**Walk-behind vacuum glazing robot, 350 kg**

**Who needs it**
- Glazing contractors who set heavy panes with a crew of two, on rough ground and indoors. They own their machines and repair them on site with hand tools.

**Goals**
- Lift 350 kg close in, and 200 kg at full reach or at the machine's side.
- Set a pane 750 mm ahead of the machine's foremost point, and bring a pane's centre up to 2.5 m, both with 200 kg.
- Take a pane lying flat below the cups, and hold one that slopes 55° above them.
- Turn a pane full circle in its own plane, and face it 90° left or right.
- Make final corrections without driving: 450 mm along the pane and 80 mm sideways.
- Place the cups to suit each pane, without tools.

**Safety**
- The cups hold twice the pane's weight on clean, dry glass.
- One leak, a failed line or lost power must not drop a pane.
- The machine warns and stops before it tips.

**Site and transport**
- Passes a 920 mm door.
- Weighs 700 kg at most. The crew can take off 90 kg by hand, in pieces under 10 kg.
- Travels at 5 km/h and climbs short 10 % ramps, both empty.
- Can be slung from a site crane.
- Works outdoors in rain and dust.
- Works a day on one charge, and charges from a mains lead with an IEC 60320 C13 connector.

**Volume and maker**
- 150 a year.
- The maker is a usual builder of handling equipment. It machines, welds, cuts, folds and paints, and has suppliers for castings, forgings, mouldings, rubber, hydraulics and electronics.

## Design

**What the loads ask**

1. **Two ratings, one tipping moment.** The cup faces stand 673 mm ahead of the front axle with the boom level and drawn in, and 1,173 mm with it out. 3,430 N × 0.673 m and 1,962 N × 1.173 m both give 2.3 kN m, so one counterweight serves both ratings.

2. **Counterweight, not front legs.** Legs ahead of the wheels would save ballast, but they would stand where the sill, kerb or trestle is. Two fixed tail slabs weigh about 102 kg. Fourteen loose plates of 7.2 kg add 100 kg on two pegs and come off by hand. At about 1.08 m and 1.05 m behind the axle they give 2.1 kN m. Batteries and chassis supply the rest.

**Getting the pane there**

3. **A telescopic boom on a post.** A mast that reaches 2.5 m needs nested stages to pass a door, and still lacks the forward reach. The boom pivots 1,128 mm up, swings from -20° to +50° and extends 500 mm.
   - The fixed inner tube is 63.5 × 88.9 × 6.35 mm in S355. With 350 kg, 1.40 m ahead of its root plates, it carries 4.8 kN m plus about 1 kN m of own weight. On 38,600 mm³ that is 150 MPa.
   - The outer tube slides on PA6 pads. At full stroke the bearing pads are only 170 mm apart and carry about 20 kN each.

4. **Hydraulics for the four strong axes.** Lifting an upright pane takes up to 29 kN in a narrow slot ahead of the post. Cylinders do that compactly, and pilot-operated checks hold them without power. A burst valve in each port covers a burst hose.
   - Lift: at -20° the lever is 210 mm. (5.0 + about 1.1 kN m) / 0.21 m = 29 kN. The 57.15 mm bore gives 51 kN at 200 bar. The lever is about 300 mm level and 292 mm at the top.
   - Telescope: pad friction of 0.15 on about 38 kN takes 6 kN, and drawing in at -20° adds 1 kN. The 38.1 mm bore pulls 15 kN.
   - Fine lift: pane, carriage and guide friction need about 6.5 kN. The same bore pushes 18 kN at its 160 bar relief.

5. **A linkage for 180° of tilt.** A cylinder straight on a crank has no lever at the ends of a 180° swing. Two rockers of 251 mm and two links of 146 mm keep at least 46 mm there, or 2.4 kN m of push. An upright pane needs about 2.1 kN m, where the lever is 80 mm or more: 26 kN.

**Placing it finely**

6. **Guide rods in the tower.** Four aluminium blocks run on two chromed 31.75 mm rods for 500 mm. The pane's 1.6 kN m over 136 mm of block spacing puts about 4 MPa on the bushes.

7. **Side shift by a screw.** Two 25.4 mm rods carry the slide for 90 mm. Friction needs about 1.6 kN, and the bought self-locking actuator is rated at 2.4 kN. It needs a cable where a fifth cylinder would need two more hoses.

8. **Swing and rotation by hand.** Both are set before the final approach, so motors would only add weight at the far end. Spring pins hold them.
   - A 350 kg pane gripped 50 mm off centre puts 172 N m on the 10 mm rotation pin at 66 mm radius: 33 MPa in shear.
   - With the tower level and 200 kg at the side, the 16 mm swing pin takes 13 kN, or 65 MPa in shear.

**Holding the glass**

9. **Four 300 mm cups on two circuits.** One circuit would lose the pane with one leak. Each circuit has its own tank, check valve, filter, switch and gauge, and feeds two cups that stand diagonally. The release valves stay shut without power. At -60 kPa, 292 mm inside the lip and friction of 0.5, four cups hold 8.0 kN in shear, 2.3 times 350 kg. One circuit holds 4.0 kN, 1.17 times. Cups of 270 mm would hold 1.9 times, and one circuit of them only 330 kg.

10. **Sliding bars.** One beam carries two 1,200 mm bars. Square sleeves slide on them, and the dog points of hand knobs drop into drilled stations.

**Moving and not tipping**

11. **One bought transaxle.** It brings motor, differential and brake in one unit. A 10 % ramp empty, with 3 % rolling resistance, needs 619 × 9.81 × 0.13 × 0.205 = 162 N m. The axle gives 90 N m lasting and 300 N m peak, so ramps must be short. The 410 mm treaded tyres suit rough ground.

12. **A steered tail that weighs itself.** Twin rear wheels turn 90° each way under a tiller. A load cell above their lower bearing senses approaching tipping. Below 450 N the siren sounds and only retraction works. Below 1,300 N the machine creeps. Hinged stabilisers reach about 0.75 m from the centre line for panes at the side. Swung out, their rollers stand about 11 mm above the floor, and on them alone the machine would lean before they bear. So each arm has an M16 foot screw about 0.67 m out. A spanner sets it on the floor before a pane goes to the side, and lifts it for travel. It reaches ground 50 mm lower. There, with 200 kg on one foot, its core sees about 300 MPa, and class 8.8 yields at 640 MPa.

**Power and lines**

13. **24 V from two 95 Ah batteries.** 80 % of that at 50 A is 1.5 h of pump running, spread over the day. The on-board charger has a C14 inlet. The stop button drops drive and hydraulics but leaves the vacuum pump and siren live.

14. **Lines follow the joints.** Hoses rise beside the post, loop past the pivot, run through an energy chain on the boom and hang in loops to the tower. A two-passage rotary union lets the cup frame turn without end.

**Making, at 150 a year**
- Structure: S355 plate is laser-cut, tube is sawn, and both are MAG-welded. Castings would need patterns for each piece. Pivot bores in the lugs are reamed in line after welding, because welding moves them.
- Pins: 42CrMo4, turned and ground. Most are plain, with the same end discs and screws.
- Cylinders: bought honed tube, turned ends and chromed rods. Telescope and fine lift share a barrel.
- Hood: 3 mm ASA, thermoformed, with 3° of draft on its sides and generous radii.
- Finish: paint on the welded structure, zinc on pins and cup frame.
- Bought: transaxle, power pack, valves, vacuum pump, cups, bushes, bearings, controller, batteries and fittings.

**Assembly and service**
1. Weld and coat the chassis, then fit steering, transaxle, vacuum tanks, wheels and stabilisers.
2. Fit lift cylinder, batteries, electrics, hydraulics, vacuum pump and vacuum valves. Stack the weights and fit the tiller.
3. Lay the lines under the hood, then fit the hood with four screws.
4. Pin on the assembled boom, then its cylinders, rockers and links.
5. Pin on the tower. Fit carriage, yoke, beam, bars and cups, then connect the remaining hoses.
6. In service, the plain pins come out after one countersunk screw and disc. Bushes and pads are separate wear parts.

**Check against the brief**
- 350 kg and 200 kg: the sections and drives worked out above carry them. The other pieces and poses, and stability, are to be tested. The tail load is estimated at 1,210 N with 350 kg drawn in and 610 N with 200 kg at full reach.
- Reach: met, about 880 mm ahead of the sling lugs.
- Height: met, 2,760 mm to the frame's centre.
- Pane angles: met, from 115° down to 65° up with the boom level. The last 5° down need the beam turned level.
- Full turn and 90° to each side: missed. The joints give both, but the frame can brush slack hoses. A sprung guide on the tower must take up the slack and hold them clear through the whole movement, because both vacuum lines hang there. Its place, reach and spring have to be worked out. With the beam level, the slide must first shift 30 mm to that side.
- Fine travel: met, 500 and 90 mm.
- Cup placing without tools: met.
- Twice the pane's weight: 2.3 times upright. A pane hanging below the cups at 63° from level asks most: 16.1 kN / (2.24 × 3.43 kN) = 2.1 times. That margin is thin for an assumed friction, so a pull test on dry glass has to show it.
- One leak: on clean, dry glass, with the cups set evenly about the pane's centre, one circuit holds 410 kg upright but 366 kg at that slope: the same pull test decides. On wet glass it needs a friction of 0.43 to hold 350 kg upright, and handbooks give 0.2 to 0.3: missed. At 0.2 even both circuits hold only about 330 kg. Larger cups or a ledge under the pane must be worked out.
- Failed hose or lost power: valves provided, to be tested.
- Tip warning: forward, to be tested; to the side, missed (see the weak spot).
- Door: 830 mm over the tyres fits. But the frame must be swung aside, where its cups stand 333 mm from the centre, so this waits for the hose guide.
- Mass: met, 619 kg. Removable: met, 100 kg in 7.2 kg plates.
- Speed: met, 6 km/h empty. With 350 kg the machine only creeps, at about 0.3 m/s.
- Ramp: peak torque suffices; heating and grip to be tested.
- Crane slinging: two rings on the post and two lugs on the bumper, to be tested under load.
- Charging lead: met. Day's work, rain and dust: to be tested.
- Site repair: met for the pins and the outer tube's pads. The pads must suit the tubes, so spare ones come in thicknesses 0.2 mm apart, and the crew picks a fit instead of facing them. The four on the inner tube need the outer boom drawn off, with a hoist to carry it. Pressed bushes need a drift or puller.
- Weak spot: no switch checks that the foot screws stand on the floor. A label on each stabiliser tells the crew to set them before a pane goes to the side. That isn't enough, as the tail's load cell can miss a lean to the side: switches on the feet and the swing must trip the siren and stop when a pane is held at the side with a foot up.

**Open points**
- The model that follows doesn't yet have the sprung hose guide, the labels on the stabilisers, the foot and swing switches, or a secure hold on wet glass.
- All four hold up its release.

design.py (build123d, millimetres) builds the pieces and their assembly, and ends with product, the parts list, where each made piece names the folder of its shop programs. Its other words: bodies: what moves as one, the first standing still; joins: how the copies of a body hold; joints: a tree, each at 0 in the pose drawn; stops: copies that meet at the end of a range; loops: pins that close a linkage; rolls: how it runs on the floor; springs: their two ends; order: each copy with the way it comes from, and how far; show: about six seconds of the product at work; along: threaded on before the wire is fixed; yearly: how many are made in a year; spec: the ratings, loads, sizes and flows of such a product; turn: leaves its place by turning; aside: pushed off its place meanwhile; drives: what moves each axis; tools: tool points with their payload; harnesses: wires and cables with their ends, holds and runs, cut to length. Part 1 of 6:

FILE: design.py
"""Walk-behind vacuum glazing robot for 350 kg. x points to the tail, y to the right; the origin lies under the front axle."""

import functools
import math
from collections import namedtuple

from build123d import *


# Stock plate and tube come in inch sizes
T3, T5, T6, T8, T10, T13, T16, T25, T51 = 3.04, 4.76, 6.35, 7.94, 9.53, 12.7, 15.88, 25.4, 50.8
TUBE_WALL, SLEEVE_WALL = 3.175, 2.8
PITCH = {3: 0.5, 4: 0.7, 5: 0.8, 6: 1, 8: 1.25, 10: 1.5, 12: 1.75, 16: 2}
CLEAR = {3: 3.4, 4: 4.5, 5: 5.5, 6: 6.6, 8: 9, 10: 11, 12: 13.5}

# Pivots: pins in wrapped bushes to ISO 3547, held by end discs
PIN, PIN_END, BUSH, PLAY, PRESS, END_FLOAT = 25, 20, 28, 0.04, 0.045, 0.6
DISC_D, DISC_T = 38, 6.5
EYE_WIDTH, LUG_GAP, BOSS, SLIM_BOSS = T25, 26.4, 44.45, 41.275

# Wheels
TYRE_D, TYRE_WIDTH, TRACK = 410, 165, 665
AXLE_Z = TYRE_D / 2
RIM_SEAT, RIM_LIP, RIM_DISC = 203, 232, 4
HUB_Y, HUB_LENGTH, HUB_PILOT, STUD_CIRCLE = 290, 60, 60, 100
REAR_D, REAR_HUB, REAR_TRACK = 230, 75, 180
AXLE_PAD_Y, AXLE_PAD_Z, AXLE_BOLT_X = 205, 240, 32

# Body
BODY_HALF, CREASE_HALF, CREASE_Z, BODY_TOP = 290, 277, 602, 792
SIDE_DRAFT, FACET_LEAN, CREASE_R, SHOULDER_R = 3, 17, 100, 60
HOOD_REAR, HOOD_WALL, HOOD_FOOT = 927.5, 3, 244
HOOD_BROW, HOOD_CHIN = (605, BODY_TOP, 1100), (-216, 368, 120)
CREASE_X, CREASE_SWEEP = 940, 2200
GROOVE_HALF, GROOVE_DEPTH = 70, 14
ARCH_R, ARCH_Y, BROW_R, BROW_HALF, BROW_NOSE = 225, 243.5, 240, 275, (-158, 294)
PAN_SLOPE, PAN_Z, PAN_FRONT, PAN_LENGTH = 5.5, 268, -705, 933
SILL_HEIGHT, SILL_LEAN = 64, 22
BULKHEAD_X, TAIL_X, DECK_Z, CROSS_X = 954, 1155, 580, 226
RAIL_Y, FRAME_TOP = 236, 330
WAY_Y, WAY_Z, WAY_D = 140, 268, 60  # cable ways in the cross member
SIREN_FEET = [(-42, 0), (42, 0)]  # the siren sounds through the left way, into the open under the axle
BUMPER_X, BUMPER_Z, BUMPER_HEIGHT, BUMPER_HALF, NOSE_LEAN, SLING_Y = -217.5, 152, 90, 300, 3, 250
POST_X, POST, POST_TOP, PIVOT_Z = 850, 88.9, 985, 1128
SHELF_FRONT, SHELF_REAR = 115, 555
WEIGHTS, PEG, PEG_Y, PEG_Z = 14, 19.05, 160, 625
HOOD_SCREW_X, HOOD_SCREW_Y, NOSE_SCREW_Z, TAB_REACH = 903, 150, 115, 25.6
SKIRT_SCREW = (1008, DECK_Z - T6 - TAB_REACH)
PANEL_X, PANEL_RISE, PANEL_DEPTH, RECESS = 780, 95, 15, 7.5
GAUGES, ISOLATOR = [(-56, 32), (-60, -30)], (20, -3)

# Steering and tiller
HOUSING_D, HOUSING_Z, HOUSING_LENGTH = 76.2, 256, 130
KINGPIN, BEARING_D, BEARING_WIDTH = 30, 62, 16  # bearing 6206
CELL_HEIGHT, CELL_SOCKET, BEARING_SEAT = 30, 20, KINGPIN + 0.01  # load cell over the lower bearing, seats k6
HOUSING_SEAT, CELL_PLUG_HOLE = BEARING_D + 0.05, 13  # sliding seats F7; way for an M8 plug
COLUMN, COLUMN_WALL, COLUMN_BUSH, CROSS_BOLT_Z = 38.1, 3.96, 42, 412
CROWN_Z, FORK_HALF, ARM_Z = 236, 128, 815
TILLER_X, TILLER_Z, TILLER_DEEP, TILLER_WIDE, TILLER_FOOT, TILLER_TOP, TILLER_DROP = 100, 863, 44.45, 50.8, 30, 255, 70
STEER_X = POST_X + (POST + HOUSING_D) / 2
TILLER_RISE = TILLER_Z - ARM_Z - T13
TILLER_LUG_Y = TILLER_WIDE / 2 + T6 + 0.5
COIL_WIRE, COIL_R, COIL_TURNS, COIL_PITCH, COIL_LEG, COIL_DIP = 4.5, 16.8, 6, 5, 70, 35
THROTTLE_X, THROTTLE_Y, THROTTLE_Z, THROTTLE_WIDE, THROTTLE_SHAFT = 18, 56.3, 212, 22, 10
CAM_R, CAM_ARC, SENSOR, SENSOR_SCREWS, HEAD_SOCKET = 29, (12, 58), (16, 28, 10), [(0, 41), (0, 52)], (38, 0, 20)  # tiller switch

# Stabilisers
LEG, LEG_LENGTH, LEG_OFFSET, LEG_LOCK, LEG_X, LEG_DIP, LEG_MITRE = 34.925, 460, 38, 55, -645, 4, 15
ROLLER_D, ROLLER_WIDTH = 76, 28
LEG_SLEEVE, LEG_SLEEVE_WALL, LEG_SLEEVE_FROM, LEG_SLEEVE_TO = 41.275, 3, 80, 175
LEG_SLACK = (LEG_SLEEVE - LEG) / 2 - LEG_SLEEVE_WALL
JACK_X, JACK_BOSS, JACK_PAD, JACK_THREAD = 420, LEG + 6, 14, 152  # foot screw

# Boom: x runs forward from the pivot, y to the left
INNER_WIDE, INNER_HIGH, INNER_FROM, INNER_TO = 63.5, 88.9, 28, 895
OUTER_WIDE, OUTER_HIGH, OUTER_FROM, OUTER_TO, OUTER_MITRE = 88.9, 114.3, 127, 905, 22
BOOM_RISE, BOOM_R = 20, 9.53
HORN, LIFT_BASE = (282, -163), (640, 378)
TELE_BASE, TELE_END = (118, 118), (790, 118)
TILT_BASE = (215, -76)
TILT_PIN, ROCKER_PIN = (964, -22), (841, 97)
ROCKER, ROCKER_BOW, ROCKER_WIDE, LINK = 251, 52, 47, 146
ROCKER_Y, LINK_Y, TOWER_Y = 52, 65.2, 78.4
PAD_LONG, PAD_WIDE, PAD_THICK, TIP_PAD_X, MOUTH_PAD_X = 60, 44, 6, 860, 190
PAD_BOSS, PAD_BOSSES, PAD_GRIP, PAD_LEAD, PAD_SCREWS = 20, (-16, 16), 0.2, 0.6, (42, 60, 78)
PUCK_D, PUCK_X = 25, (195, 250, 305)
PAD_PLATE_SCREWS = [(150, 58), (205, 58), (290, 58), (345, 50), (175, -18), (235, -18), (320, -18), (370, -10)]
BOOM_TOP, BOOM_BOTTOM = BOOM_RISE + OUTER_HIGH / 2, BOOM_RISE - OUTER_HIGH / 2
CHAIN_Y, CHAIN_WIDE, CHAIN_HIGH, CHAIN_R, CHAIN_PITCH = 81, 50, 35, 56, 30
CHAIN_FIXED, CHAIN_BEND, CHAIN_MOVING, CHAIN_SCREWS = 45, 585, 315, (-15, 15)
CHAIN_LOW = BOOM_BOTTOM + CHAIN_HIGH / 2
CHAIN_TOP = CHAIN_LOW + 2 * CHAIN_R

# Cylinders: z runs from the base pin toward the rod
Size = namedtuple("Size", "outside bore rod collar thread seat")
LARGE, SMALL = Size(66.675, 57.15, 25, 75, 62, 58.5), Size(44.45, 38.1, 22, 50, 42, 39.5)
EYE_BASE, CAP, PISTON, SOCKET, COLLAR, GLAND_FLANGE = 23, 8, 26, 10, 38, 5
CAP_PORT, COLLAR_PORT, PORT_HEIGHT, COLLAR_SOCKET, COLLAR_RAMP, ROD_LEAD = 40, 9, 16, 6, 3.5, 1.5
LIFT_STROKE, TELE_STROKE, TILT_STROKE, FINE_STROKE, SHIFT_STROKE = 367, 500, 337, 500, 90
BARREL_FROM = EYE_BASE + CAP
PISTON_TOP = BARREL_FROM + 3 + PISTON
DEAD_LENGTH = PISTON_TOP + COLLAR + GLAND_FLANGE + 2 + EYE_BASE
LIFT_EXTRA, TELE_EXTRA = 5, TELE_END[0] - TELE_BASE[0] - TELE_STROKE - DEAD_LENGTH

# Tower and head: x points from the tilt pin to the pane, z along the tower
TOWER_BACK, TOWER_FRONT, TOWER_TOP, TOWER_BOTTOM, FOOT_Z = 62, 120, 617, -158, -67
FOOT_PIN = (110, -102)
GUIDE_ROD, GUIDE_BUSH, GUIDE_X, GUIDE_Y, FINE_X = 31.75, 35.72, 100, 52, 107
BLOCK_BACK, BLOCK_WIDE, BLOCK_HIGH, BLOCK_SCREW, BLOCK_Z = 78, 50, 45, 17, (-66, 70)
CARRIAGE_X, CARRIAGE_HALF, CARRIAGE_TOP, CARRIAGE_BOTTOM = 134, 116, 158, -105
SIDE_ROD, SIDE_BUSH, SIDE_X, SIDE_Z, SIDE_SLEEVE, SLEEVE_LENGTH = 25.4, 28.58, 167, (-85, 135), SLIM_BOSS, 141
SIDE_ROD_HOLE, SIDE_BUSH_LENGTH, SIDE_SEAT, SLEEVE_BORE = 25.5, 25.4, 26, 26.6  # rod holes and bush seats are bored after welding
ACTUATOR_Y, ACTUATOR_Z, ACTUATOR_MOTOR = 108, -128, (-41, 35)
SWING_X, HEAD_Z, SWING_BARREL, SWING_LOCK, THRUST = 226, 25, 96, 50, 1.5
LOCK_PIN, LOCK_HOLE, LOCK_THREAD, SECTOR_R = 16, 16.272, 24, 68  # the swing lock, its holes drilled 41/64 inch
INDEX_X, INDEX_D, INDEX_R, INDEX_HOLES, INDEX_HOLE = 302, 160, 66, 8, 10.2
SPINDLE, SPINDLE_BUSH, HUB_D, PASSAGE_Y = 40, 44, 57, 11
SPINDLE_HEAD, SPINDLE_HEAD_D, SPINDLE_SEAT, SPINDLE_THREAD, SPINDLE_NUT = 10, 56, 44, 35, 11.5
TENON_FROM, TENON_TO, TENON, ROD_GAP, ROD_SLEEVE, ROD_SLEEVE_HOLE = 88, 118, 5.5, 3, 14, 20
CYLINDER_FOOT = 20
BLOCK_SCREWS = [(side * GUIDE_Y + y, z + BLOCK_HIGH / 2) for side in (-1, 1) for z in BLOCK_Z for y in (-BLOCK_SCREW, BLOCK_SCREW)]
FINE_Z = FOOT_Z + CYLINDER_FOOT - EYE_BASE
MAST_PIN = (FINE_X, FINE_Z + DEAD_LENGTH + FINE_STROKE)
SLIDE_X = SIDE_X + SIDE_SLEEVE / 2
FORK_GAP = SWING_BARREL + 2 * THRUST + 1
HUB_X = INDEX_X + T13 + THRUST

# Cup frame
BEAM, BEAM_HALF, BEAM_ROOT, BEAM_SLEEVE = 50.8, 590, 30, 57.15
BAR, BAR_LENGTH, BAR_SLEEVE, SLEEVE = 38.1, 1200, 44.45, 64
STEM, STEM_GUIDE, STEM_GUIDE_D, STEM_FLOAT, STEM_NOSE, STEM_TAIL = 22, 82, 31.75, 20, 50, 22
CUP_D, CUP_DEPTH, CUP_SPRING_D, CUP_SPRING_WIRE = 300, 44, 31.5, 2.5
BOSS_BAR, KNOB_BOSS, KNOB_STUD, STOP_SCREW = 22.225, 12, 20, 18
DOG_HOLE, BEAM_STATIONS, BAR_STATIONS = 7.2, range(120, 521, 80), range(200, 521, 40)  # holes for the knobs' dog points
UNION, UNION_EAR, UNION_DOWEL = 44, 45, 13
BEAM_X = HUB_X + T6 + BEAM / 2
HUB_FRONT = HUB_X + BEAM + 2 * T6
SPINDLE_X, NUT_X = INDEX_X - SPINDLE_HEAD, HUB_FRONT + THRUST + END_FLOAT
SPINDLE_END = NUT_X + SPINDLE_NUT + 1.5
SLACK = (BEAM_SLEEVE - BEAM) / 2 - SLEEVE_WALL

# Under the hood: places and feet of the bought units
FOOT = 4
PACK_AT, PACK_FEET = (315, 0), [(x, y) for x in (-75, 75) for y in (-22, 22)]
VALVES_AT, VALVES_FEET = (478, 0), [(x, y) for x in (-22, 22) for y in (-122, 122)]
PUMP_AT, PUMP_FEET = (170, -135), [(x, y) for x in (-42, 42) for y in (-50, 50)]
RELEASE_AT, RELEASE_FEET = [(170, 95), (170, 180)], [(0, -31), (0, 31)]
RELEASE_HEIGHT, FILTER_Z, TANK_TURN, TANK_DRAIN = 76, 56, 65, 170
VALVE_PORTS = [(x, y) for y in (-75, -25, 25, 75) for x in (-18, 18)]
CONTROLLER_AT, CONTROLLER_FEET = (160, 545), [(x, y) for x in (-72, 72) for y in (-40, 40)]
CONTACTOR_AT, CONTACTOR_FEET = (95, 690), [(0, -42), (0, 42)]
FUSE_AT, FUSE_FEET = (148, 680), [(0, -52), (0, 52)]
BLADES_AT, BLADES_FEET, BLADE_X = (206, 636), [(0, -34), (0, 34)], 11
BOARD_AT, BOARD, BOARD_FEET = (-142, 620), (160, 120), [(x, y) for x in (-73, 0, 73) for y in (-53, 53)]
STANDOFF, VALVE_HEIGHT, CONTROLLER_STUDS, MOTOR_AT = 12, 80, (-48, -16, 16, 48), (130, 45)
BATTERY, BATTERY_X, BATTERY_Y, TERMINAL_X = (353, 175, 190), -172, 148.2, 140
BATTERY_ROD = 235
TANKS, TANK_D, TANK_WALL, TANK_PORT, TANK_SCREWS = [(-55, 362), (42, 375)], 88.9, 1.6, 110, [(-60, 305), (55, 305)]
TANK_LENGTH = 2 * (RAIL_Y - T6)
TAIL_WEIGHT_X = 1030
CHARGER_AT, CHARGER_FEET, CHARGER_HOLE = (1075, 0), [(x, y) for x in (-40, 40) for y in (-80, 80)], (45, 620)

# Sockets of the main board, pin by pin
SUPPLY_SOCKET, SUPPLY_PEGS = (-59, 54), [(-6.17, -6.03), (6.17, -6.03)]  # Mega-Fit header
VALVE_COILS = ["LIFT_UP", "LIFT_DOWN", "TELE_OUT", "TELE_BACK", "TILT_UP", "TILT_DOWN", "FINE_UP", "FINE_DOWN"]
BOARD_PLUGS = {
    "J1": ["BAT", "GND"],
    "J2": [*VALVE_COILS[:6], "+24V_VALVES", "+24V_VALVES", "GND", "OVERLOAD", *VALVE_COILS[6:]],
    "J3": ["VAC_PUMP", "RELEASE_A", "RELEASE_B", "VACUUM_A", "VACUUM_B", "+24V_VAC", "+24V_COILS", "+24V_COILS", "GND", "GND"],
    "J4": ["CONTACTOR", "PUMP_RELAY", "BRAKE", "STOP_COIL", "+24V_COILS", "+24V_COILS"],
    "J5": ["+24V_COILS", "GND", "RUNNING", "FULL_SPEED"],
    "J6": ["+24V_REMOTE", "GND", "RS485_A", "RS485_B", "STOP_COIL", "STOP_BACK"],
    "J7": ["SHIFT_A", "SHIFT_B"],
    "J8": ["+5V", "GND", "CELL_P", "CELL_N"],
    "J9": ["HORN", "+24V_HORN"],
}

# Fittings
ELBOW_RISE, ELBOW_REACH, NIPPLE, CLIP_FOOT = 12, 24, 28, 3
PORT_STUD, PORT_DEPTH = 8, 10  # stud ends and ports M10 x 1 to ISO 9974
REMOTE, PLUNGER, BRACKET_SCREWS = (200, 120, 36), 10, (-22, 22)
REMOTE_CAP, HOLDER_HIGH, CRADLE, CRADLE_X = 8, 25, 18, (15, 158)

# The boom swings about the level, the tower about the square to the boom
LIFT_RANGE, TILT_RANGE = (-20, 50), (-115, 65)

BOOM_DIP, TILT_UP, STEERED = 18, 22, 67
BAR_AT = (520, -440)
CUP_AT = ((-280, 400), (-320, 400))


def sin(degrees):
    return math.sin(math.radians(degrees))


def cos(degrees):
    return math.cos(math.radians(degrees))


def tan(degrees):
    return math.tan(math.radians(degrees))


def heading(a, b):
    return math.degrees(math.atan2(b[1] - a[1], b[0] - a[0]))


def polar(radius, degrees, centre=(0, 0)):
    return centre[0] + radius * cos(degrees), centre[1] + radius * sin(degrees)


def floor_z(x):
    """Top of the sloping floor."""
    return PAN_Z + (x - HOOD_REAR) * tan(PAN_SLOPE) + T5 / cos(PAN_SLOPE)


def sill_z(x):
    """Top edge of the sills."""
    return floor_z(x) + (SILL_HEIGHT + T5 * sin(SILL_LEAN) - T5) / cos(PAN_SLOPE)


PAN_HALF = BODY_HALF - SILL_HEIGHT * tan(SILL_LEAN)
FLOOR_HALF = PAN_HALF - T5 * tan(45 - SILL_LEAN / 2)
STUDS = [polar(STUD_CIRCLE / 2, 45 + 90 * k) for k in range(4)]
COIL_FOOT = (TILLER_RISE - (COIL_R + COIL_WIRE / 2) * cos(COIL_DIP)) / sin(COIL_DIP)
TOP_HALF = CREASE_HALF - (BODY_TOP - CREASE_Z) * tan(FACET_LEAN)

# Bent sections
PAN_PATH = [(-BODY_HALF, SILL_HEIGHT), (-PAN_HALF, 0, 9), (PAN_HALF, 0, 9), (BODY_HALF, SILL_HEIGHT)]
SKIRT_PATH = [(BULKHEAD_X, -BODY_HALF), (TAIL_X, -BODY_HALF, 9), (TAIL_X, BODY_HALF, 9), (BULKHEAD_X, BODY_HALF)]
HOOP_PATH = [(BODY_HALF, sill_z(BULKHEAD_X) + 0.2), (CREASE_HALF, CREASE_Z, CREASE_R - T6), (TOP_HALF, BODY_TOP, SHOULDER_R - T6), (60, BODY_TOP)]
HOLDER_PATH = [(CRADLE_X[1], 0), (-T3, 0, 3), (-T3, -85)]
CRADLE_PATH = [(0, 0), (REMOTE[1] + 2 * T3 + 2, 0, 3), (REMOTE[1] + 2 * T3 + 2, HOLDER_HIGH)]
SHIELD_PATH = [(BOARD[0] / 2 + 10, -BOARD[1] / 2 - 5), (BOARD[0] / 2 + 10, BOARD[1] / 2 + 22, 3), (-BOARD[0] / 2 - 10, BOARD[1] / 2 + 22, 3), (-BOARD[0] / 2 - 10, -BOARD[1] / 2 - 5)]
BRACKET_PATH = [(HOUSING_D / 2 + 18, 0), (0, 0, 9), (0, -55)]

# Hose clips: bore, where the screw stands, and the way from the screw to the bundle
Clip = namedtuple("Clip", "bore screw turn")
POST_CLIP, CHEEK_CLIP = Clip(30, (0, 640), 0), Clip(30, (822, 990), 205)
SHELF_CLIPS = [Clip(22, (500, 205), -90), Clip(14, (540, -205), 90), Clip(7, (198, 20), 0)]
BAR_CLIPS = [Clip(22, (0, 88), 90), Clip(14, (0, -107), -90), Clip(14, (0, 187), 90)]
CELL_CLIP, REMOTE_CLIP = Clip(7, (-66, 490), 0), Clip(7, (14, 825), 0)
YOKE_CLIP, TAB_Y, CROSSING_Z, TILLER_SCREW = Clip(16, (282, -135), 200), 11, 520, (-12, 130)
SWITCH_CLIP = Clip(4, (-3, 160), 0)
BOOM_CLIPS = [Clip(26, (440, 12), 90), Clip(22, (640, 30), 90)]
EAR_CLIP, TOWER_CLIPS = Clip(16, (62, -38), 135), [Clip(14, (85, 45), 205), Clip(14, (95, 330), 180)]


# ---------------------------------------------------------------- sketches and features
Eye = namedtuple("Eye", "x y r")


def outline(*nodes, holes=(), windows=()):
    """A flat outline, anticlockwise: (x, y) a corner, (x, y, r) a rounded corner, Eye(x, y, r) an arc about that centre. holes: (x, y, d)."""
    reach = [n.r if isinstance(n, Eye) else 0 for n in nodes]
    sides = []
    for k, a in enumerate(nodes):
        b, ra, rb = nodes[(k + 1) % len(nodes)], reach[k], reach[(k + 1) % len(nodes)]
        out = heading(a, b) - math.degrees(math.acos((ra - rb) / math.dist(a[:2], b[:2])))
        sides.append([polar(ra, out, a), polar(rb, out, b), out])
    arcs = []
    for k, node in enumerate(nodes):
        before, after = sides[k - 1], sides[k]
        turn = (after[2] - before[2]) % 360
        if isinstance(node, Eye):
            arcs.append((before[1], polar(node.r, before[2] + turn / 2, node), after[0]))
        elif len(node) == 3:
            turn = (turn + 180) % 360 - 180
            radius, back = math.copysign(node[2], turn), node[2] * tan(abs(turn) / 2)
            before[1], after[0] = polar(-back, before[2] + 90, node), polar(back, after[2] + 90, node)
            arcs.append((before[1], polar(radius, before[2] + turn / 2, polar(-radius, before[2], before[1])), after[0]))
    with BuildSketch() as sketch:
        with BuildLine():
            for a, b, _ in sides:
                Line(a, b)
            for arc in arcs:
                ThreePointArc(*arc)
        make_face()
        for x, y, d in holes:
            with Locations((x, y)):
                Circle(d / 2, mode=Mode.SUBTRACT)
        for window in windows:
            add(window, mode=Mode.SUBTRACT)
    return sketch.sketch


def oblong(x0, y0, x1, y1, r=0, **more):
    return outline(*[(x, y, r) if r else (x, y) for x, y in ((x0, y0), (x1, y0), (x1, y1), (x0, y1))], **more)


def both_sides(*nodes):
    """The nodes of the +x half, bottom to top, and their mirror images."""
    return [*nodes, *[Eye(-n.x, n.y, n.r) if isinstance(n, Eye) else (-n[0], *n[1:]) for n in reversed(nodes)]]


def sized(places, d):
    return [(x, y, d) for x, y in places]


def feet(at, pattern, d):
    return [(at[0] + x, at[1] + y, d) for x, y in pattern]


def profile(*steps):
    """Half section of a round piece about z: (diameter, z), or (diameter, z, chamfer)."""
    spots, points = [Vector(s[0] / 2, s[1]) for s in steps], []
    for k, (step, spot) in enumerate(zip(steps, spots)):
        neighbours = spots[k - 1], spots[(k + 1) % len(spots)]
        points += [spot + (n - spot).normalized() * step[2] for n in neighbours] if len(step) == 3 else [spot]
    with BuildSketch(Plane.XZ) as sketch:
        with BuildLine():
            Polyline(*points, close=True)
        make_face()
    return sketch.sketch


def ring(inside, outside, length, edge=0, start=0):
    corners = (inside, start), (outside, start), (outside, start + length), (inside, start + length)
    return profile(*[(*c, edge) if edge and c[0] else c for c in corners])


def box_section(wide, high, wall, r):
    with BuildSketch() as sketch:
        RectangleRounded(wide, high, r)
        RectangleRounded(wide - 2 * wall, high - 2 * wall, r - wall, mode=Mode.SUBTRACT)
    return sketch.sketch


def folded(thickness, *path):
    """Section of a bent strip that lies left of the path. A corner is (x, y, inside radius)."""
    near, far = [], []
    for k, node in enumerate(path):
        before = heading(path[k - 1], node) if k else heading(node, path[1])
        turn = (heading(node, path[k + 1]) - before + 180) % 360 - 180 if k < len(path) - 1 else 0
        inside = polar(thickness / cos(turn / 2), before + turn / 2 + 90, node)
        near.append((*node[:2], node[2] + thickness * (turn > 0)) if len(node) == 3 else node)
        far.append((*inside, node[2] + thickness * (turn < 0)) if len(node) == 3 else inside)
    return outline(*near, *reversed(far))


def hole(at, along, d, depth, point=False):
    """A drilled hole in the piece that is being built."""
    with Locations(Plane(at, z_dir=along)):
        Cylinder(d / 2, depth, align=ON_Z, mode=Mode.SUBTRACT)
        if point:
            with Locations((0, 0, depth)):
                Cone(d / 2, 0, d / 2 / tan(59), align=ON_Z, mode=Mode.SUBTRACT)


def tapped(at, along, d, depth, pitch=None):
    """A blind thread, drilled three pitches deeper."""
    pitch = pitch or PITCH[d]
    hole(at, along, round(d - pitch + 0.01, 1), depth + 3 * pitch, point=True)
    hole(at, along, d, depth)


def countersunk(at, along, d, depth):
    """Clearance hole and seat for an ISO 10642 screw."""
    hole(at, along, CLEAR[d], depth)
    with Locations(Plane(at, z_dir=along)):
        Cone(1.12 * d, d / 2, 0.62 * d, align=ON_Z, mode=Mode.SUBTRACT)


def stub(at, along, d, length):
    with Locations(Plane(at, z_dir=along)):
        Cylinder(d / 2, length, align=ON_Z)


def block(x0, y0, z0, x1, y1, z1, mode=Mode.ADD):
    with Locations((x0, y0, z0)):
        Box(x1 - x0, y1 - y0, z1 - z0, align=Align.MIN, mode=mode)


def hexagon(flats, z=0):
    with BuildSketch(Plane.XY.offset(z)) as sketch:
        RegularPolygon(flats / 2, 6, major_radius=False)
    return sketch.sketch


ON_Z = (Align.CENTER, Align.CENTER, Align.MIN)
UP, DOWN, PLUS_X, MINUS_X, PLUS_Y, MINUS_Y = (0, 0, 1), (0, 0, -1), (1, 0, 0), (-1, 0, 0), (0, 1, 0), (0, -1, 0)


# ---------------------------------------------------------------- chassis
def make_floor_pan():
    with BuildPart() as part:
        extrude(folded(T5, *PAN_PATH), PAN_LENGTH)
        hole((0, 0, (STEER_X - HOOD_REAR) / cos(PAN_SLOPE) - PAN_FRONT), PLUS_Y, HOUSING_D + 1.5, T5)
        for x in (-140, 0, 140):  # drains
            hole((x, 0, 25), PLUS_Y, 12, T5)
    return part.part


def pan_section(x, short=0):
    """Where an upright plate at x meets the floor and the right sill."""
    return (FLOOR_HALF, floor_z(x), 10), (FLOOR_HALF + (sill_z(x) - short - floor_z(x)) * cos(PAN_SLOPE) * tan(SILL_LEAN), sill_z(x) - short)


def make_cross_member():
    with BuildPart() as part:
        x, lap = CROSS_X + T6, 265
        nodes = both_sides(*pan_section(x, 5), (RAIL_Y + 25, FRAME_TOP, 5), (RAIL_Y + T6 + 0.1, FRAME_TOP), (RAIL_Y + T6 + 0.1, lap), (RAIL_Y - 0.1, lap), (RAIL_Y - 0.1, FRAME_TOP))
        extrude(outline(*nodes, holes=[(y, WAY_Z, WAY_D) for y in (-WAY_Y, WAY_Y)] + feet((-WAY_Y, WAY_Z), SIREN_FEET, 5)), T6)
    return part.part


def make_frame_rail():
    with BuildPart() as part:
        lap, notch, nose = 265, 32, polar(BUMPER_HEIGHT, 90 - NOSE_LEAN, (BUMPER_X, BUMPER_Z))
        extrude(outline((BUMPER_X, BUMPER_Z), (-notch, 180, 5), (-notch, AXLE_PAD_Z, 20), (notch, AXLE_PAD_Z, 20), (notch, floor_z(notch), 5),
                        (CROSS_X - 0.1, floor_z(CROSS_X)), (CROSS_X - 0.1, lap), (CROSS_X + T6 + 0.1, lap), (CROSS_X + T6 + 0.1, floor_z(CROSS_X + T6 + 0.1)),
                        (BULKHEAD_X, floor_z(BULKHEAD_X)), (BULKHEAD_X, FRAME_TOP), (-120, FRAME_TOP, 40), (nose[0] + 15, nose[1]), nose,
                        holes=sized(TANK_SCREWS, CLEAR[6])), T6)
    return part.part


def make_spine():
    with BuildPart() as part:
        front, rear, (x, z) = CROSS_X + T6, POST_X + POST / 2 - 8, LIFT_BASE
        extrude(outline((front, floor_z(front)), (rear, floor_z(rear)), (rear, z + 32, 10), (x - 25, z + 32, 30), (SHELF_REAR + 20, FRAME_TOP, 20), (front, FRAME_TOP), holes=[(x, z, PIN)]), T8)
    return part.part


def make_spine_boss():
    with BuildPart() as part:
        revolve(ring(PIN, BOSS, (POST - LUG_GAP) / 2), Axis.Z)
    return part.part


def make_post():
    with BuildPart() as part:
        foot = floor_z(POST_X)
        extrude(Plane.XY.offset(foot - 10) * box_section(POST, POST, T5, BOOM_R), POST_TOP - foot + 10)
        split(bisect_by=Plane((0, 0, foot), z_dir=(-sin(PAN_SLOPE), 0, cos(PAN_SLOPE))))
        hole((-POST / 2, -POST_CLIP.screw[0], POST_CLIP.screw[1]), PLUS_X, 6, T5)
        hole((-POST / 2, 0, CROSSING_Z), PLUS_X, 6, T5)
        hole((-POST / 2, *REMOTE_CLIP.screw), PLUS_X, 6, T5)
        for y in BRACKET_SCREWS:
            hole((POST / 2, y, POST_TOP + T5 - 42), MINUS_X, 6, T5)
        hole((0, POST / 2, 560), MINUS_Y, 25, T5)  # way out for the tiller cable
    return part.part


def make_post_cheek():
    with BuildPart() as part:
        left, right = POST_X - POST / 2, POST_X + POST / 2
        extrude(outline((left, BODY_TOP + 4, 4), (right, BODY_TOP + 4, 4), (right, PIVOT_Z - 80), Eye(POST_X, PIVOT_Z, 40), (left, PIVOT_Z - 80), holes=[(POST_X, PIVOT_Z, PIN), (*CHEEK_CLIP.screw, 6)]), T13)
    return part.part


def make_post_cap():
    with BuildPart() as part:
        half = POST / 2 - 2
        extrude(oblong(-half, -half, half, half, 8, holes=[(-5, 0, 16)]), T5)
    return part.part


def make_cable_bracket():  # holds the tiller cable on the steering axis
    with BuildPart() as part:
        extrude(folded(T5, *BRACKET_PATH), 32, both=True)
        hole((HOUSING_D / 2, 0, 0), MINUS_Y, 16, T5)
        for z in BRACKET_SCREWS:
            hole((0, -42, z), PLUS_X, CLEAR[6], T5)
    return part.part


def make_bulkhead():
    with BuildPart() as part:
        x, gap, ledge = BULKHEAD_X + T6, math.sqrt((HOUSING_D / 2) ** 2 - (BULKHEAD_X - STEER_X) ** 2), BODY_TOP - T10
        nodes = both_sides((112, CROSS_BOLT_Z + 25, 8), (112, HOUSING_Z + HOUSING_LENGTH - 20, 8), (gap, HOUSING_Z + HOUSING_LENGTH - 20), (gap, floor_z(x)), *pan_section(x), (CREASE_HALF, DECK_Z), (CREASE_HALF, CREASE_Z, CREASE_R), (TOP_HALF, BODY_TOP, SHOULDER_R), (60, BODY_TOP), (60, ledge))
        mounts = feet(CONTROLLER_AT, CONTROLLER_FEET, 5) + feet(CONTACTOR_AT, CONTACTOR_FEET, 5) + feet(FUSE_AT, FUSE_FEET, 5) + feet(BLADES_AT, BLADES_FEET, 5) + feet(BOARD_AT, BOARD_FEET, 4)
        extrude(outline(*nodes, holes=[*mounts, (*CELL_CLIP.screw, 6), (*CHARGER_HOLE, 16)]), T6)
    return part.part


def make_hoop():
    with BuildPart() as part:
        extrude(folded(T6, *HOOP_PATH), T25)
    return part.part


def make_steering_plate():
    with BuildPart() as part:
        extrude(oblong(-HOUSING_D / 2, -60, BULKHEAD_X + T6 - STEER_X, 60, holes=[(0, 0, COLUMN_BUSH)]), T10)
    return part.part


def make_steering_housing():
    """The seats are bored after welding and packed with grease. The outer rings slide in them and the upper one stands clear of its shoulder,
    so that the rear load, and no preload, passes the load cell"""
    with BuildPart() as part:
        top, seat, waist, low, high = HOUSING_LENGTH, HOUSING_SEAT, BEARING_D - 6, BEARING_WIDTH + CELL_HEIGHT, HOUSING_LENGTH - BEARING_WIDTH - END_FLOAT
        revolve(profile((seat, 0, 0.8), (HOUSING_D, 0, 0.8), (HOUSING_D, top, 0.8), (seat, top, 0.8), (seat, high), (waist, high), (waist, low), (seat, low)), Axis.Z)
        hole((0, -HOUSING_D / 2, BEARING_WIDTH + CELL_SOCKET), PLUS_Y, CELL_PLUG_HOLE, 10)
    return part.part


def make_bumper():
    with BuildPart() as part:
        extrude(oblong(-BUMPER_HALF, 0, BUMPER_HALF, BUMPER_HEIGHT, 8), T10)
    return part.part


def make_sling_lug():
    with BuildPart() as part:
        with BuildSketch() as slot:
            with Locations((-45, 58)):
                SlotOverall(34, 22, rotation=90)
        extrude(outline((0, 15), (0, BUMPER_HEIGHT), (-70, BUMPER_HEIGHT - 2, 22), (-70, 28, 22), windows=[slot.sketch]), T13)
    return part.part


def make_axle_seat():
    with BuildPart() as part:
        extrude(oblong(-55, AXLE_PAD_Y - RAIL_Y, 55, RAIL_Y - AXLE_PAD_Y, 3, holes=[(x, 0, CLEAR[10]) for x in (-AXLE_BOLT_X, AXLE_BOLT_X)]), T13)
    return part.part


def make_axle_gusset():
    with BuildPart() as part:
        extrude(outline((0, 0), (58, 0), (58, 8), (8, 38), (0, 38)), T10)
    return part.part


def make_shelf():
    with BuildPart() as part:
        mounts = feet(PACK_AT, PACK_FEET, 6) + feet(VALVES_AT, VALVES_FEET, 6) + feet(PUMP_AT, PUMP_FEET, 6) + [f for at in RELEASE_AT for f in feet(at, RELEASE_FEET, 6)]
        extrude(oblong(SHELF_FRONT, -RAIL_Y - 3, SHELF_REAR, RAIL_Y + 3, 5, holes=mounts + [(*clip.screw, 6) for clip in SHELF_CLIPS], windows=[oblong(260, y, 445, y + 130, 15) for y in (-205, 75)]), T6)
    return part.part


def make_hood_tab():
    with BuildPart() as part:
        extrude(outline((TAB_REACH, -15), (TAB_REACH, 15), Eye(0, 0, 15), holes=[(0, 0, 6)]), T6)
    return part.part


def make_nose_tab():
    with BuildPart() as part:
        low = BUMPER_HEIGHT - NOSE_SCREW_Z
        extrude(outline((-20, low), (20, low), Eye(0, 0, 12), holes=[(0, 0, 6)]), T6)
    return part.part


def make_gauge_panel():
    with BuildPart() as part:
        with BuildSketch() as keyed:
            with Locations(ISOLATOR):
                Circle(12.5)
            split(bisect_by=Plane.YZ.offset(ISOLATOR[0] + 11), keep=Keep.BOTTOM)
        extrude(outline((PANEL_X - BULKHEAD_X, -72), (95, -72, 8), (95, 48, 8), (0, 66), (PANEL_X - BULKHEAD_X, 66), holes=sized(GAUGES, 41), windows=[keyed.sketch]), T5)
    return part.part


def make_remote_holder():  # rail and end stop; between the two cradles the way is open for the lifting ring's sling
    with BuildPart() as part:
        extrude(folded(T3, *HOLDER_PATH), HOLDER_HIGH)
    return part.part


def make_remote_cradle():
    with BuildPart() as part:
        extrude(folded(T3, *CRADLE_PATH), CRADLE)
    return part.part


def make_board_shield():  # keeps drips off the main board
    with BuildPart() as part:
        extrude(folded(T3, *SHIELD_PATH), 35)
    return part.part


def make_battery_cleat():
    with BuildPart() as part:
        extrude(oblong(-60, 0, 60, 30, 2), T6)
    return part.part


def make_tail_skirt():
    with BuildPart() as part:
        front, drop = BULKHEAD_X, (T5 * cos(SILL_LEAN) - T3) * tan(SILL_LEAN)
        extrude(Plane.XY.offset(DECK_Z) * folded(T3, *SKIRT_PATH), sill_z(front) - drop - DECK_Z)
        corner = TAIL_X - 9 - T3
        extrude(Plane.XZ * outline((front, 0), (TAIL_X, 0), (TAIL_X, sill_z(corner) + 0.7), (corner - 5, sill_z(corner) + 0.7), (corner - 8, sill_z(corner - 8) - drop), (front, sill_z(front) - drop)), BODY_HALF, both=True, mode=Mode.SUBTRACT)
        hole((SKIRT_SCREW[0], BODY_HALF, SKIRT_SCREW[1]), MINUS_Y, CLEAR[6], 2 * BODY_HALF)
    return part.part


def make_pan_cap():
    with BuildPart() as part:
        high = SILL_HEIGHT - T5
        extrude(outline(*both_sides((FLOOR_HALF, 0, 10), (FLOOR_HALF + high * tan(SILL_LEAN), high))), T5)
    return part.part


def make_deck():
    with BuildPart() as part:
        half, front, rear = BODY_HALF - T3, BULKHEAD_X + T6, TAIL_X - T3
        extrude(outline((front, -half), (rear, -half, 10), (rear, half, 10), (front, half), holes=feet(CHARGER_AT, CHARGER_FEET, 6)), T6)
    return part.part


def make_tail_weight():  # the fixed counterweight that keeps the laden machine from tipping
    with BuildPart() as part:
        extrude(oblong(-250, 0, 250, 255, 10), T51)
    return part.part


def make_weight_peg():
    with BuildPart() as part:
        length = WEIGHTS * T13 - 1
        revolve(ring(0, PEG, length, 1), Axis.Z)
        tapped((0, 0, length), DOWN, 10, 22)
    return part.part


def make_counterweight():
    with BuildPart() as part:
        nodes = both_sides((96, DECK_Z + 138, 20), (96, DECK_Z, 5), (CREASE_HALF, DECK_Z, 5), (CREASE_HALF, CREASE_Z, CREASE_R), (TOP_HALF, BODY_TOP, SHOULDER_R))
        extrude(outline(*nodes, holes=[(y, PEG_Z, PEG + 1.5) for y in (-PEG_Y, PEG_Y)], windows=[oblong(y - 50, 725, y + 50, 760, 16) for y in (-PEG_Y, PEG_Y)]), T13)
    return part.part


def hood_form(inset=0, rear=CREASE_X, low=200):
    """The hood as a solid body, inset from its outer face."""
    slope, centre = heading(HOOD_CHIN, HOOD_BROW), CREASE_Z - CREASE_SWEEP
    with BuildPart() as form:
        with BuildSketch(Plane.XZ):
            add(outline((nose_x(0), 0), (rear + 50, 0), (rear + 50, BODY_TOP), HOOD_BROW, (nose_x(HOOD_CHIN[1]), *HOOD_CHIN[1:])))
            if inset:
                offset(amount=-inset)
        extrude(amount=BODY_HALF + 50, both=True)
        with BuildSketch(Plane.YZ.offset(CREASE_X)):
            add(outline(*both_sides((CREASE_HALF + 600 * tan(SIDE_DRAFT), CREASE_Z - 600), (CREASE_HALF, CREASE_Z, CREASE_R), (CREASE_HALF - 400 * tan(FACET_LEAN), CREASE_Z + 400))))
            if inset:
                offset(amount=-inset)
        revolve(axis=Axis((CREASE_X, 0, centre), MINUS_Y), revolution_arc=45, mode=Mode.INTERSECT)
        split(bisect_by=Plane.XY.offset(low))
        skin = [f for f in form.faces() if abs(f.center().Y) < 1 and f.center().Z > low + 1 and f.center().X < CREASE_X - 1]
        fillet([e for f in skin for e in f.edges() if abs(e.center().Y) > 100], SHOULDER_R - inset)
        with BuildPart(mode=Mode.PRIVATE) as brows:  # the sides rise round the wheel arches
            extrude(Plane.XZ * outline((BROW_R + 10 - inset, 100), Eye(0, AXLE_Z, BROW_R - inset), Eye(*BROW_NOSE, SHOULDER_R - inset), (nose_x(100) + 2 + inset, 100)), BROW_HALF - inset, both=True)
            fillet([e for e in brows.edges() if abs(e.center().Y) > 100 and e.center().Z > 101], 12 - inset)
            split(bisect_by=Plane.XY.offset(low))
        add(brows.part)
        flank = inset * tan(15)
        groove = outline(*both_sides((GROOVE_HALF - GROOVE_DEPTH / tan(30) + flank, -GROOVE_DEPTH - inset, 12 + inset), (GROOVE_HALF + 1 + flank, tan(30) - inset, 40 - inset), (GROOVE_HALF + 30, tan(30) - inset), (GROOVE_HALF + 30, 20)))
        extrude(Plane((HOOD_BROW[0], 0, BODY_TOP), x_dir=PLUS_Y, z_dir=(cos(slope), 0, sin(slope))) * groove, -1000, mode=Mode.SUBTRACT)
        with BuildPart(mode=Mode.PRIVATE) as recess:  # round the gauge window: deepest at the rear lower corner, it runs out upward and forward
            extrude(oblong(-flank, -flank, 330, 220, 10 + flank), 20, taper=-60)
            fillet(recess.faces().sort_by(Axis.Z)[0].edges(), 10 + inset)
        add(PANEL * Pos(-115, -74, PANEL_DEPTH - RECESS) * Rot(1, -1, -3) * Pos(0, 0, -inset) * recess.part, mode=Mode.SUBTRACT)
    return form.part


def nose_x(z):
    """The leaning front face of bumper and hood."""
    return BUMPER_X - T10 / cos(NOSE_LEAN) + (z - BUMPER_Z) * tan(NOSE_LEAN)


def hood_slot():
    """Seen from above: the way for the post, the hoses and the lift cylinder."""
    return outline((CREASE_X + 20, -62), (CREASE_X + 20, 62), (745, 62, 30), (705, 42, 30), (515, 42, 40), (515, -42, 40), (705, -42, 30), (745, -62, 30))


def hood_window():
    """Seen from the side: the opening over the gauge panel."""
    return outline((722, 634, 8), (882, 636, 8), (870, 752, 8), (698, 732, 8))


def make_hood():
    with BuildPart() as part:
        add(hood_form())
        add(hood_form(HOOD_WALL, low=190), mode=Mode.SUBTRACT)
        split(bisect_by=Plane.YZ.offset(HOOD_REAR), keep=Keep.BOTTOM)
        split(bisect_by=Plane.XY.offset(HOOD_FOOT))
        split(bisect_by=Plane((HOOD_REAR, 0, sill_z(HOOD_REAR) + 1), z_dir=(-sin(PAN_SLOPE), 0, cos(PAN_SLOPE))))
        for side in (1, -1):
            hole((0, side * ARCH_Y, AXLE_Z), (0, side, 0), 2 * ARCH_R, BODY_HALF)
        extrude(Plane.XY.offset(CREASE_Z) * hood_slot(), BODY_TOP, mode=Mode.SUBTRACT)
        extrude(Plane.XZ.offset(-200) * hood_window(), -BODY_HALF, mode=Mode.SUBTRACT)
        nose = BUMPER_Z + NOSE_SCREW_Z * cos(NOSE_LEAN) + T10 * sin(NOSE_LEAN)
        for y in (-HOOD_SCREW_Y, HOOD_SCREW_Y):
            hole((HOOD_SCREW_X, y, BODY_TOP), DOWN, 7.5, HOOD_WALL)
            hole((nose_x(nose), y, nose), (cos(NOSE_LEAN), 0, -sin(NOSE_LEAN)), 7.5, HOOD_WALL + 1)
    return part.part


def make_vacuum_tank():
    with BuildPart() as part:
        revolve(ring(TANK_D - 2 * TANK_WALL, TANK_D, TANK_LENGTH), Axis.Z)
        hole((TANK_D / 2, 0, TANK_PORT), MINUS_X, 8, 5)
        hole((*polar(TANK_D / 2, -90 - TANK_TURN), TANK_DRAIN), (*polar(1, 90 - TANK_TURN), 0), 8, 5)  # drain at the lowest line
    return part.part


def make_tank_end():
    with BuildPart() as part:
        (x0, z0), (x1, z1), r = *TANKS, TANK_D / 2 + 5
        extrude(outline((x0 - 25, 294, 8), (x1 + 30, 294, 8), Eye(x1, z1, r), Eye(x0, z0, r), holes=sized(TANK_SCREWS, 6)), T6)
    return part.part


def make_battery_bar():
    with BuildPart() as part:
        extrude(box_section(T25, T25, TUBE_WALL, 4.8), 220, both=True)
        for clip in BAR_CLIPS:
            hole((T25 / 2, 0, clip.screw[1]), MINUS_X, 6, TUBE_WALL)
        hole((T25 / 2, 0, 0), MINUS_X, CLEAR[10], T25)
    return part.part


def make_wheel_hub():
    with BuildPart() as part:
        face = HUB_LENGTH
        revolve(profile((PIN, 0, 0.5), (50, 0, 1), (50, face - 14), (127, face - 14, 1), (127, face, 1), (HUB_PILOT - 0.1, face), (HUB_PILOT - 0.1, face + 6, 1), (PIN, face + 6, 0.5)), Axis.Z)
        block(0, -4, 0, 15.8, 4, face + 6, Mode.SUBTRACT)  # keyway to DIN 6885
        for x, y in STUDS:
            hole((x, y, face), DOWN, 12, 14)
    return part.part


# ---------------------------------------------------------------- stabilisers
def make_stabiliser_plate():
    with BuildPart() as part:
        extrude(outline((-38, 0), (LEG_LOCK + 20, 0), Eye(LEG_LOCK, LEG_OFFSET, 17), Eye(0, LEG_OFFSET + LEG_LOCK, 17), (-38, LEG_OFFSET, 20),
                        holes=[(0, LEG_OFFSET, 12.3), (LEG_LOCK, LEG_OFFSET, 10.3), (0, LEG_OFFSET + LEG_LOCK, 10.3)]), T6)
    return part.part


def make_stabiliser_arm():
    with BuildPart() as part:
        tail = LEG_OFFSET - (LEG / 2) * tan(LEG_MITRE)
        extrude(Plane.YZ.offset(-LEG_OFFSET - 5) * box_section(LEG, LEG, TUBE_WALL, 4.8), LEG_LENGTH + LEG_OFFSET + 5)
        split(bisect_by=Plane((-tail, 0, 0), z_dir=(cos(LEG_MITRE), sin(LEG_MITRE), 0)))
        hole((0, 0, LEG / 2), DOWN, 12.3, LEG)
        hole((LEG_LOCK, 0, LEG / 2), DOWN, 10.3, LEG)
        hole((JACK_X, 0, LEG / 2), DOWN, BOSS_BAR + 0.2, LEG)
    return part.part


def make_stabiliser_sleeve():
    with BuildPart() as part:
        extrude(box_section(LEG_SLEEVE, LEG_SLEEVE, LEG_SLEEVE_WALL, 5.5), LEG_SLEEVE_TO - LEG_SLEEVE_FROM)
    return part.part


def make_foot_boss():  # stands through the arm and is welded on both sides
    with BuildPart() as part:
        revolve(ring(16, BOSS_BAR, JACK_BOSS), Axis.Z)
    return part.part


def make_roller_axle():
    with BuildPart() as part:
        end = 6 + ROLLER_WIDTH + 0.6
        revolve(profile((0, -25), (LEG - 2 * TUBE_WALL - 0.3, -25, 1), (LEG - 2 * TUBE_WALL - 0.3, 0), (DISC_D, 0), (DISC_D, 6, 0.5), (PIN_END - 0.3, 6), (PIN_END - 0.3, end, 0.5), (0, end)), Axis.Z)
        tapped((0, 0, end), DOWN, 8, 16)
    return part.part


def make_stabiliser_roller():
    with BuildPart() as part:
        revolve(profile((PIN_END, 0, 0.5), (ROLLER_D, 0, 4), (ROLLER_D, ROLLER_WIDTH, 4), (PIN_END, ROLLER_WIDTH, 0.5)), Axis.Z)
    return part.part


# ---------------------------------------------------------------- steering
def make_fork_crown():
    with BuildPart() as part:
        extrude(oblong(-48, -FORK_HALF, 48, FORK_HALF, 2, holes=[(0, 0, KINGPIN + 0.2)]), T13)
    return part.part


def make_fork_cheek():
    with BuildPart() as part:
        top = CROWN_Z + T13 - REAR_D / 2
        extrude(outline(Eye(0, 0, 30), (48, top - 20), (48, top), (-48, top), (-48, top - 20), holes=[(0, 0, PIN)]), T10)
    return part.part


def make_kingpin():
    with BuildPart() as part:
        seat, top, d = HOUSING_Z - CROWN_Z, CROSS_BOLT_Z - CROWN_Z + 25, BEARING_SEAT
        revolve(profile((0, 0), (d, 0, 1), (d, T13), (38, T13), (38, seat), (d, seat), (d, top, 1), (0, top)), Axis.Z)
        hole((0, d / 2, CROSS_BOLT_Z - CROWN_Z), MINUS_Y, 8.2, d)
    return part.part


def make_steering_column():
    with BuildPart() as part:
        foot = HOUSING_Z + HOUSING_LENGTH
        revolve(ring(COLUMN - 2 * COLUMN_WALL, COLUMN, ARM_Z + T13 - 4 - foot), Axis.Z)
        hole((0, COLUMN / 2, CROSS_BOLT_Z - foot), MINUS_Y, 8.2, COLUMN)
    return part.part


def make_bearing_spacer():  # between the inner rings, it sets the end float
    with BuildPart() as part:
        revolve(ring(COLUMN - 2 * COLUMN_WALL, COLUMN, HOUSING_LENGTH - 2 * BEARING_WIDTH), Axis.Z)
    return part.part


def make_wheel_spacer():
    with BuildPart() as part:
        revolve(ring(PIN + 0.4, 31.75, REAR_TRACK - REAR_HUB - 1), Axis.Z)
    return part.part


def make_tiller_arm():  # its flanks meet the post at full lock
    with BuildPart() as part:
        half = HOUSING_D / 2
        extrude(outline(Eye(0, 0, 28), (28, -half), (TILLER_X + 50, -half, 8), (TILLER_X + 50, half, 8), (28, half), holes=[(0, 0, COLUMN + 0.2)]), T13)
    return part.part


def make_tiller_lug():  # the tiller switch sees its cam only between the two braking positions
    with BuildPart() as part:
        with BuildSketch():
            Circle(CAM_R)
            add(outline((0, 0), *[polar(2 * CAM_R, 90 - angle) for angle in reversed(CAM_ARC)]), mode=Mode.INTERSECT)
            add(outline((-34, -TILLER_RISE), (34, -TILLER_RISE), Eye(0, 0, 23)))
            Circle(PIN / 2, mode=Mode.SUBTRACT)
        extrude(amount=T5)
    return part.part


def make_tiller_cheek():  # the toe stops it upright, the heel when it is pulled down
    with BuildPart() as part:
        heel = polar(TILLER_RISE / cos(30), TILLER_DROP - 60)
        extrude(outline((-30, -TILLER_RISE), (-16, -TILLER_RISE), (14, -22, 15), heel, (20, 50, 20), (20, 85, 5), (-20, 85, 5), (-30, 10, 20), holes=[(0, 0, PIN + 0.3), *sized(SENSOR_SCREWS, 3)]), T6)
    return part.part


def make_tiller_tube():
    with BuildPart() as part:
        extrude(Plane.XY.offset(TILLER_FOOT) * box_section(TILLER_DEEP, TILLER_WIDE, TUBE_WALL, 6.35), TILLER_TOP - TILLER_FOOT)
        hole((0, TILLER_WIDE / 2, TILLER_TOP - 20), MINUS_Y, CLEAR[6], TILLER_WIDE)
        hole((-TILLER_DEEP / 2, *TILLER_SCREW), PLUS_X, 6, TUBE_WALL)
        hole((TILLER_DEEP / 2, *SWITCH_CLIP.screw), MINUS_X, 6, TUBE_WALL)
    return part.part


def make_tiller_spring():  # torsion spring that lifts the tiller
    with BuildPart() as part:
        turns = COIL_TURNS + (90 - COIL_DIP) / 360
        with BuildLine() as wire:
            coil = Helix(COIL_PITCH, COIL_PITCH * turns, COIL_R)
            Line((COIL_R, -COIL_LEG, 0), coil @ 0)
            Line(coil @ 1, coil @ 1 + Vector(*polar(COIL_FOOT, 180 - COIL_DIP)))
        with BuildSketch(Plane((COIL_R, -COIL_LEG, 0), z_dir=PLUS_Y)):
            Circle(COIL_WIRE / 2)
        sweep(path=wire.wire(), transition=Transition.TRANSFORMED)
    return part.part


# ---------------------------------------------------------------- pins
def plain_pin(span):
    """A pin a little shorter than the span of its lugs, so that the end discs clamp it."""
    half = span / 2 - 0.2
    with BuildPart() as part:
        revolve(ring(0, PIN - PLAY, 2 * half, 1, -half), Axis.Z)
        tapped((0, 0, half), DOWN, 8, 16)
        tapped((0, 0, -half), UP, 8, 16)
    return part.part


def shouldered_pin(shoulder):
    """A pin that carries a 12.7 plate on each end, clamped against its shoulders."""
    half, d, end = shoulder + T13 - 0.3, PIN - PLAY, PIN_END - PLAY
    with BuildPart() as part:
        revolve(profile((0, -half), (end, -half, 1), (end, -shoulder), (d, -shoulder, 0.5), (d, shoulder, 0.5), (end, shoulder), (end, half, 1), (0, half)), Axis.Z)
        tapped((0, 0, half), DOWN, 8, 16)
        tapped((0, 0, -half), UP, 8, 16)
    return part.part


def make_pivot_pin():
    return plain_pin(POST + 2 * T13)


def make_base_pin():
    return plain_pin(POST + 2 * T8)


def make_root_pin():
    return plain_pin(INNER_WIDE + 2 * T10)


def make_eye_pin():
    return plain_pin(LUG_GAP + 2 * T10)


def make_tilt_pin():
    return plain_pin(2 * (TOWER_Y + T10))


def make_swing_pin():
    return plain_pin(FORK_GAP + 2 * T13)


def make_tiller_pin():
    return plain_pin(2 * (TILLER_LUG_Y + T5))

def make_rear_axle():
    return plain_pin(2 * (FORK_HALF + T10))


def make_rocker_pin():
    return shouldered_pin(ROCKER_Y)


def make_knee_pin():
    return shouldered_pin(LINK_Y)


def make_end_disc():
    with BuildPart() as part:
        revolve(profile((0, 0), (DISC_D, 0, 0.3), (DISC_D, DISC_T, 1.5), (0, DISC_T)), Axis.Z)
        countersunk((0, 0, DISC_T), DOWN, 8, DISC_T)
    return part.part


# ---------------------------------------------------------------- boom
def root_edge(rise, r, inset=0):
    """A corner on the root plate's front edge, which follows the outer tube's mitre."""
    return OUTER_FROM - 6 - inset - rise * tan(OUTER_MITRE), BOOM_RISE + rise, r


def make_root_plate():
    with BuildPart() as part:
        extrude(outline(Eye(0, 0, 38), (62, -94, 40), Eye(*HORN, 28), root_edge(-99, 50), root_edge(64, 3),
                        Eye(*TELE_BASE, 27), (70, 146, 25), (12, 92, 25), (-42, 76, 20), holes=[(0, 0, BOSS + 0.2), (*HORN, PIN), (*TELE_BASE, PIN)]), T10)
    return part.part


def make_horn_doubler():  # welded all round on the inside of each horn
    with BuildPart() as part:
        top = -INNER_HIGH / 2
        extrude(outline((38, BOOM_RISE + top, 3), (38, -68, 15), (65, -90, 35), (243, -172, 8), (255, -125, 8), root_edge(-102, 55, 4.5), root_edge(top, 3, 4.5)), T16)
    return part.part


def make_root_boss():
    with BuildPart() as part:
        revolve(ring(PIN, BOSS, (INNER_WIDE - LUG_GAP) / 2), Axis.Z)
    return part.part


def make_pivot_boss():
    with BuildPart() as part:
        revolve(ring(BUSH, BOSS, POST - 1, 0.8), Axis.Z)
    return part.part


def make_inner_boom():
    with BuildPart() as part:
        extrude(Plane.YZ.offset(INNER_FROM) * box_section(INNER_WIDE, INNER_HIGH, T6, BOOM_R), INNER_TO - INNER_FROM)
        for x in PAD_BOSSES:
            hole((TIP_PAD_X + x, 0, INNER_HIGH / 2), DOWN, PAD_BOSS, INNER_HIGH)
            hole((TIP_PAD_X + x, INNER_WIDE / 2, 0), MINUS_Y, PAD_BOSS, INNER_WIDE)
    return part.part
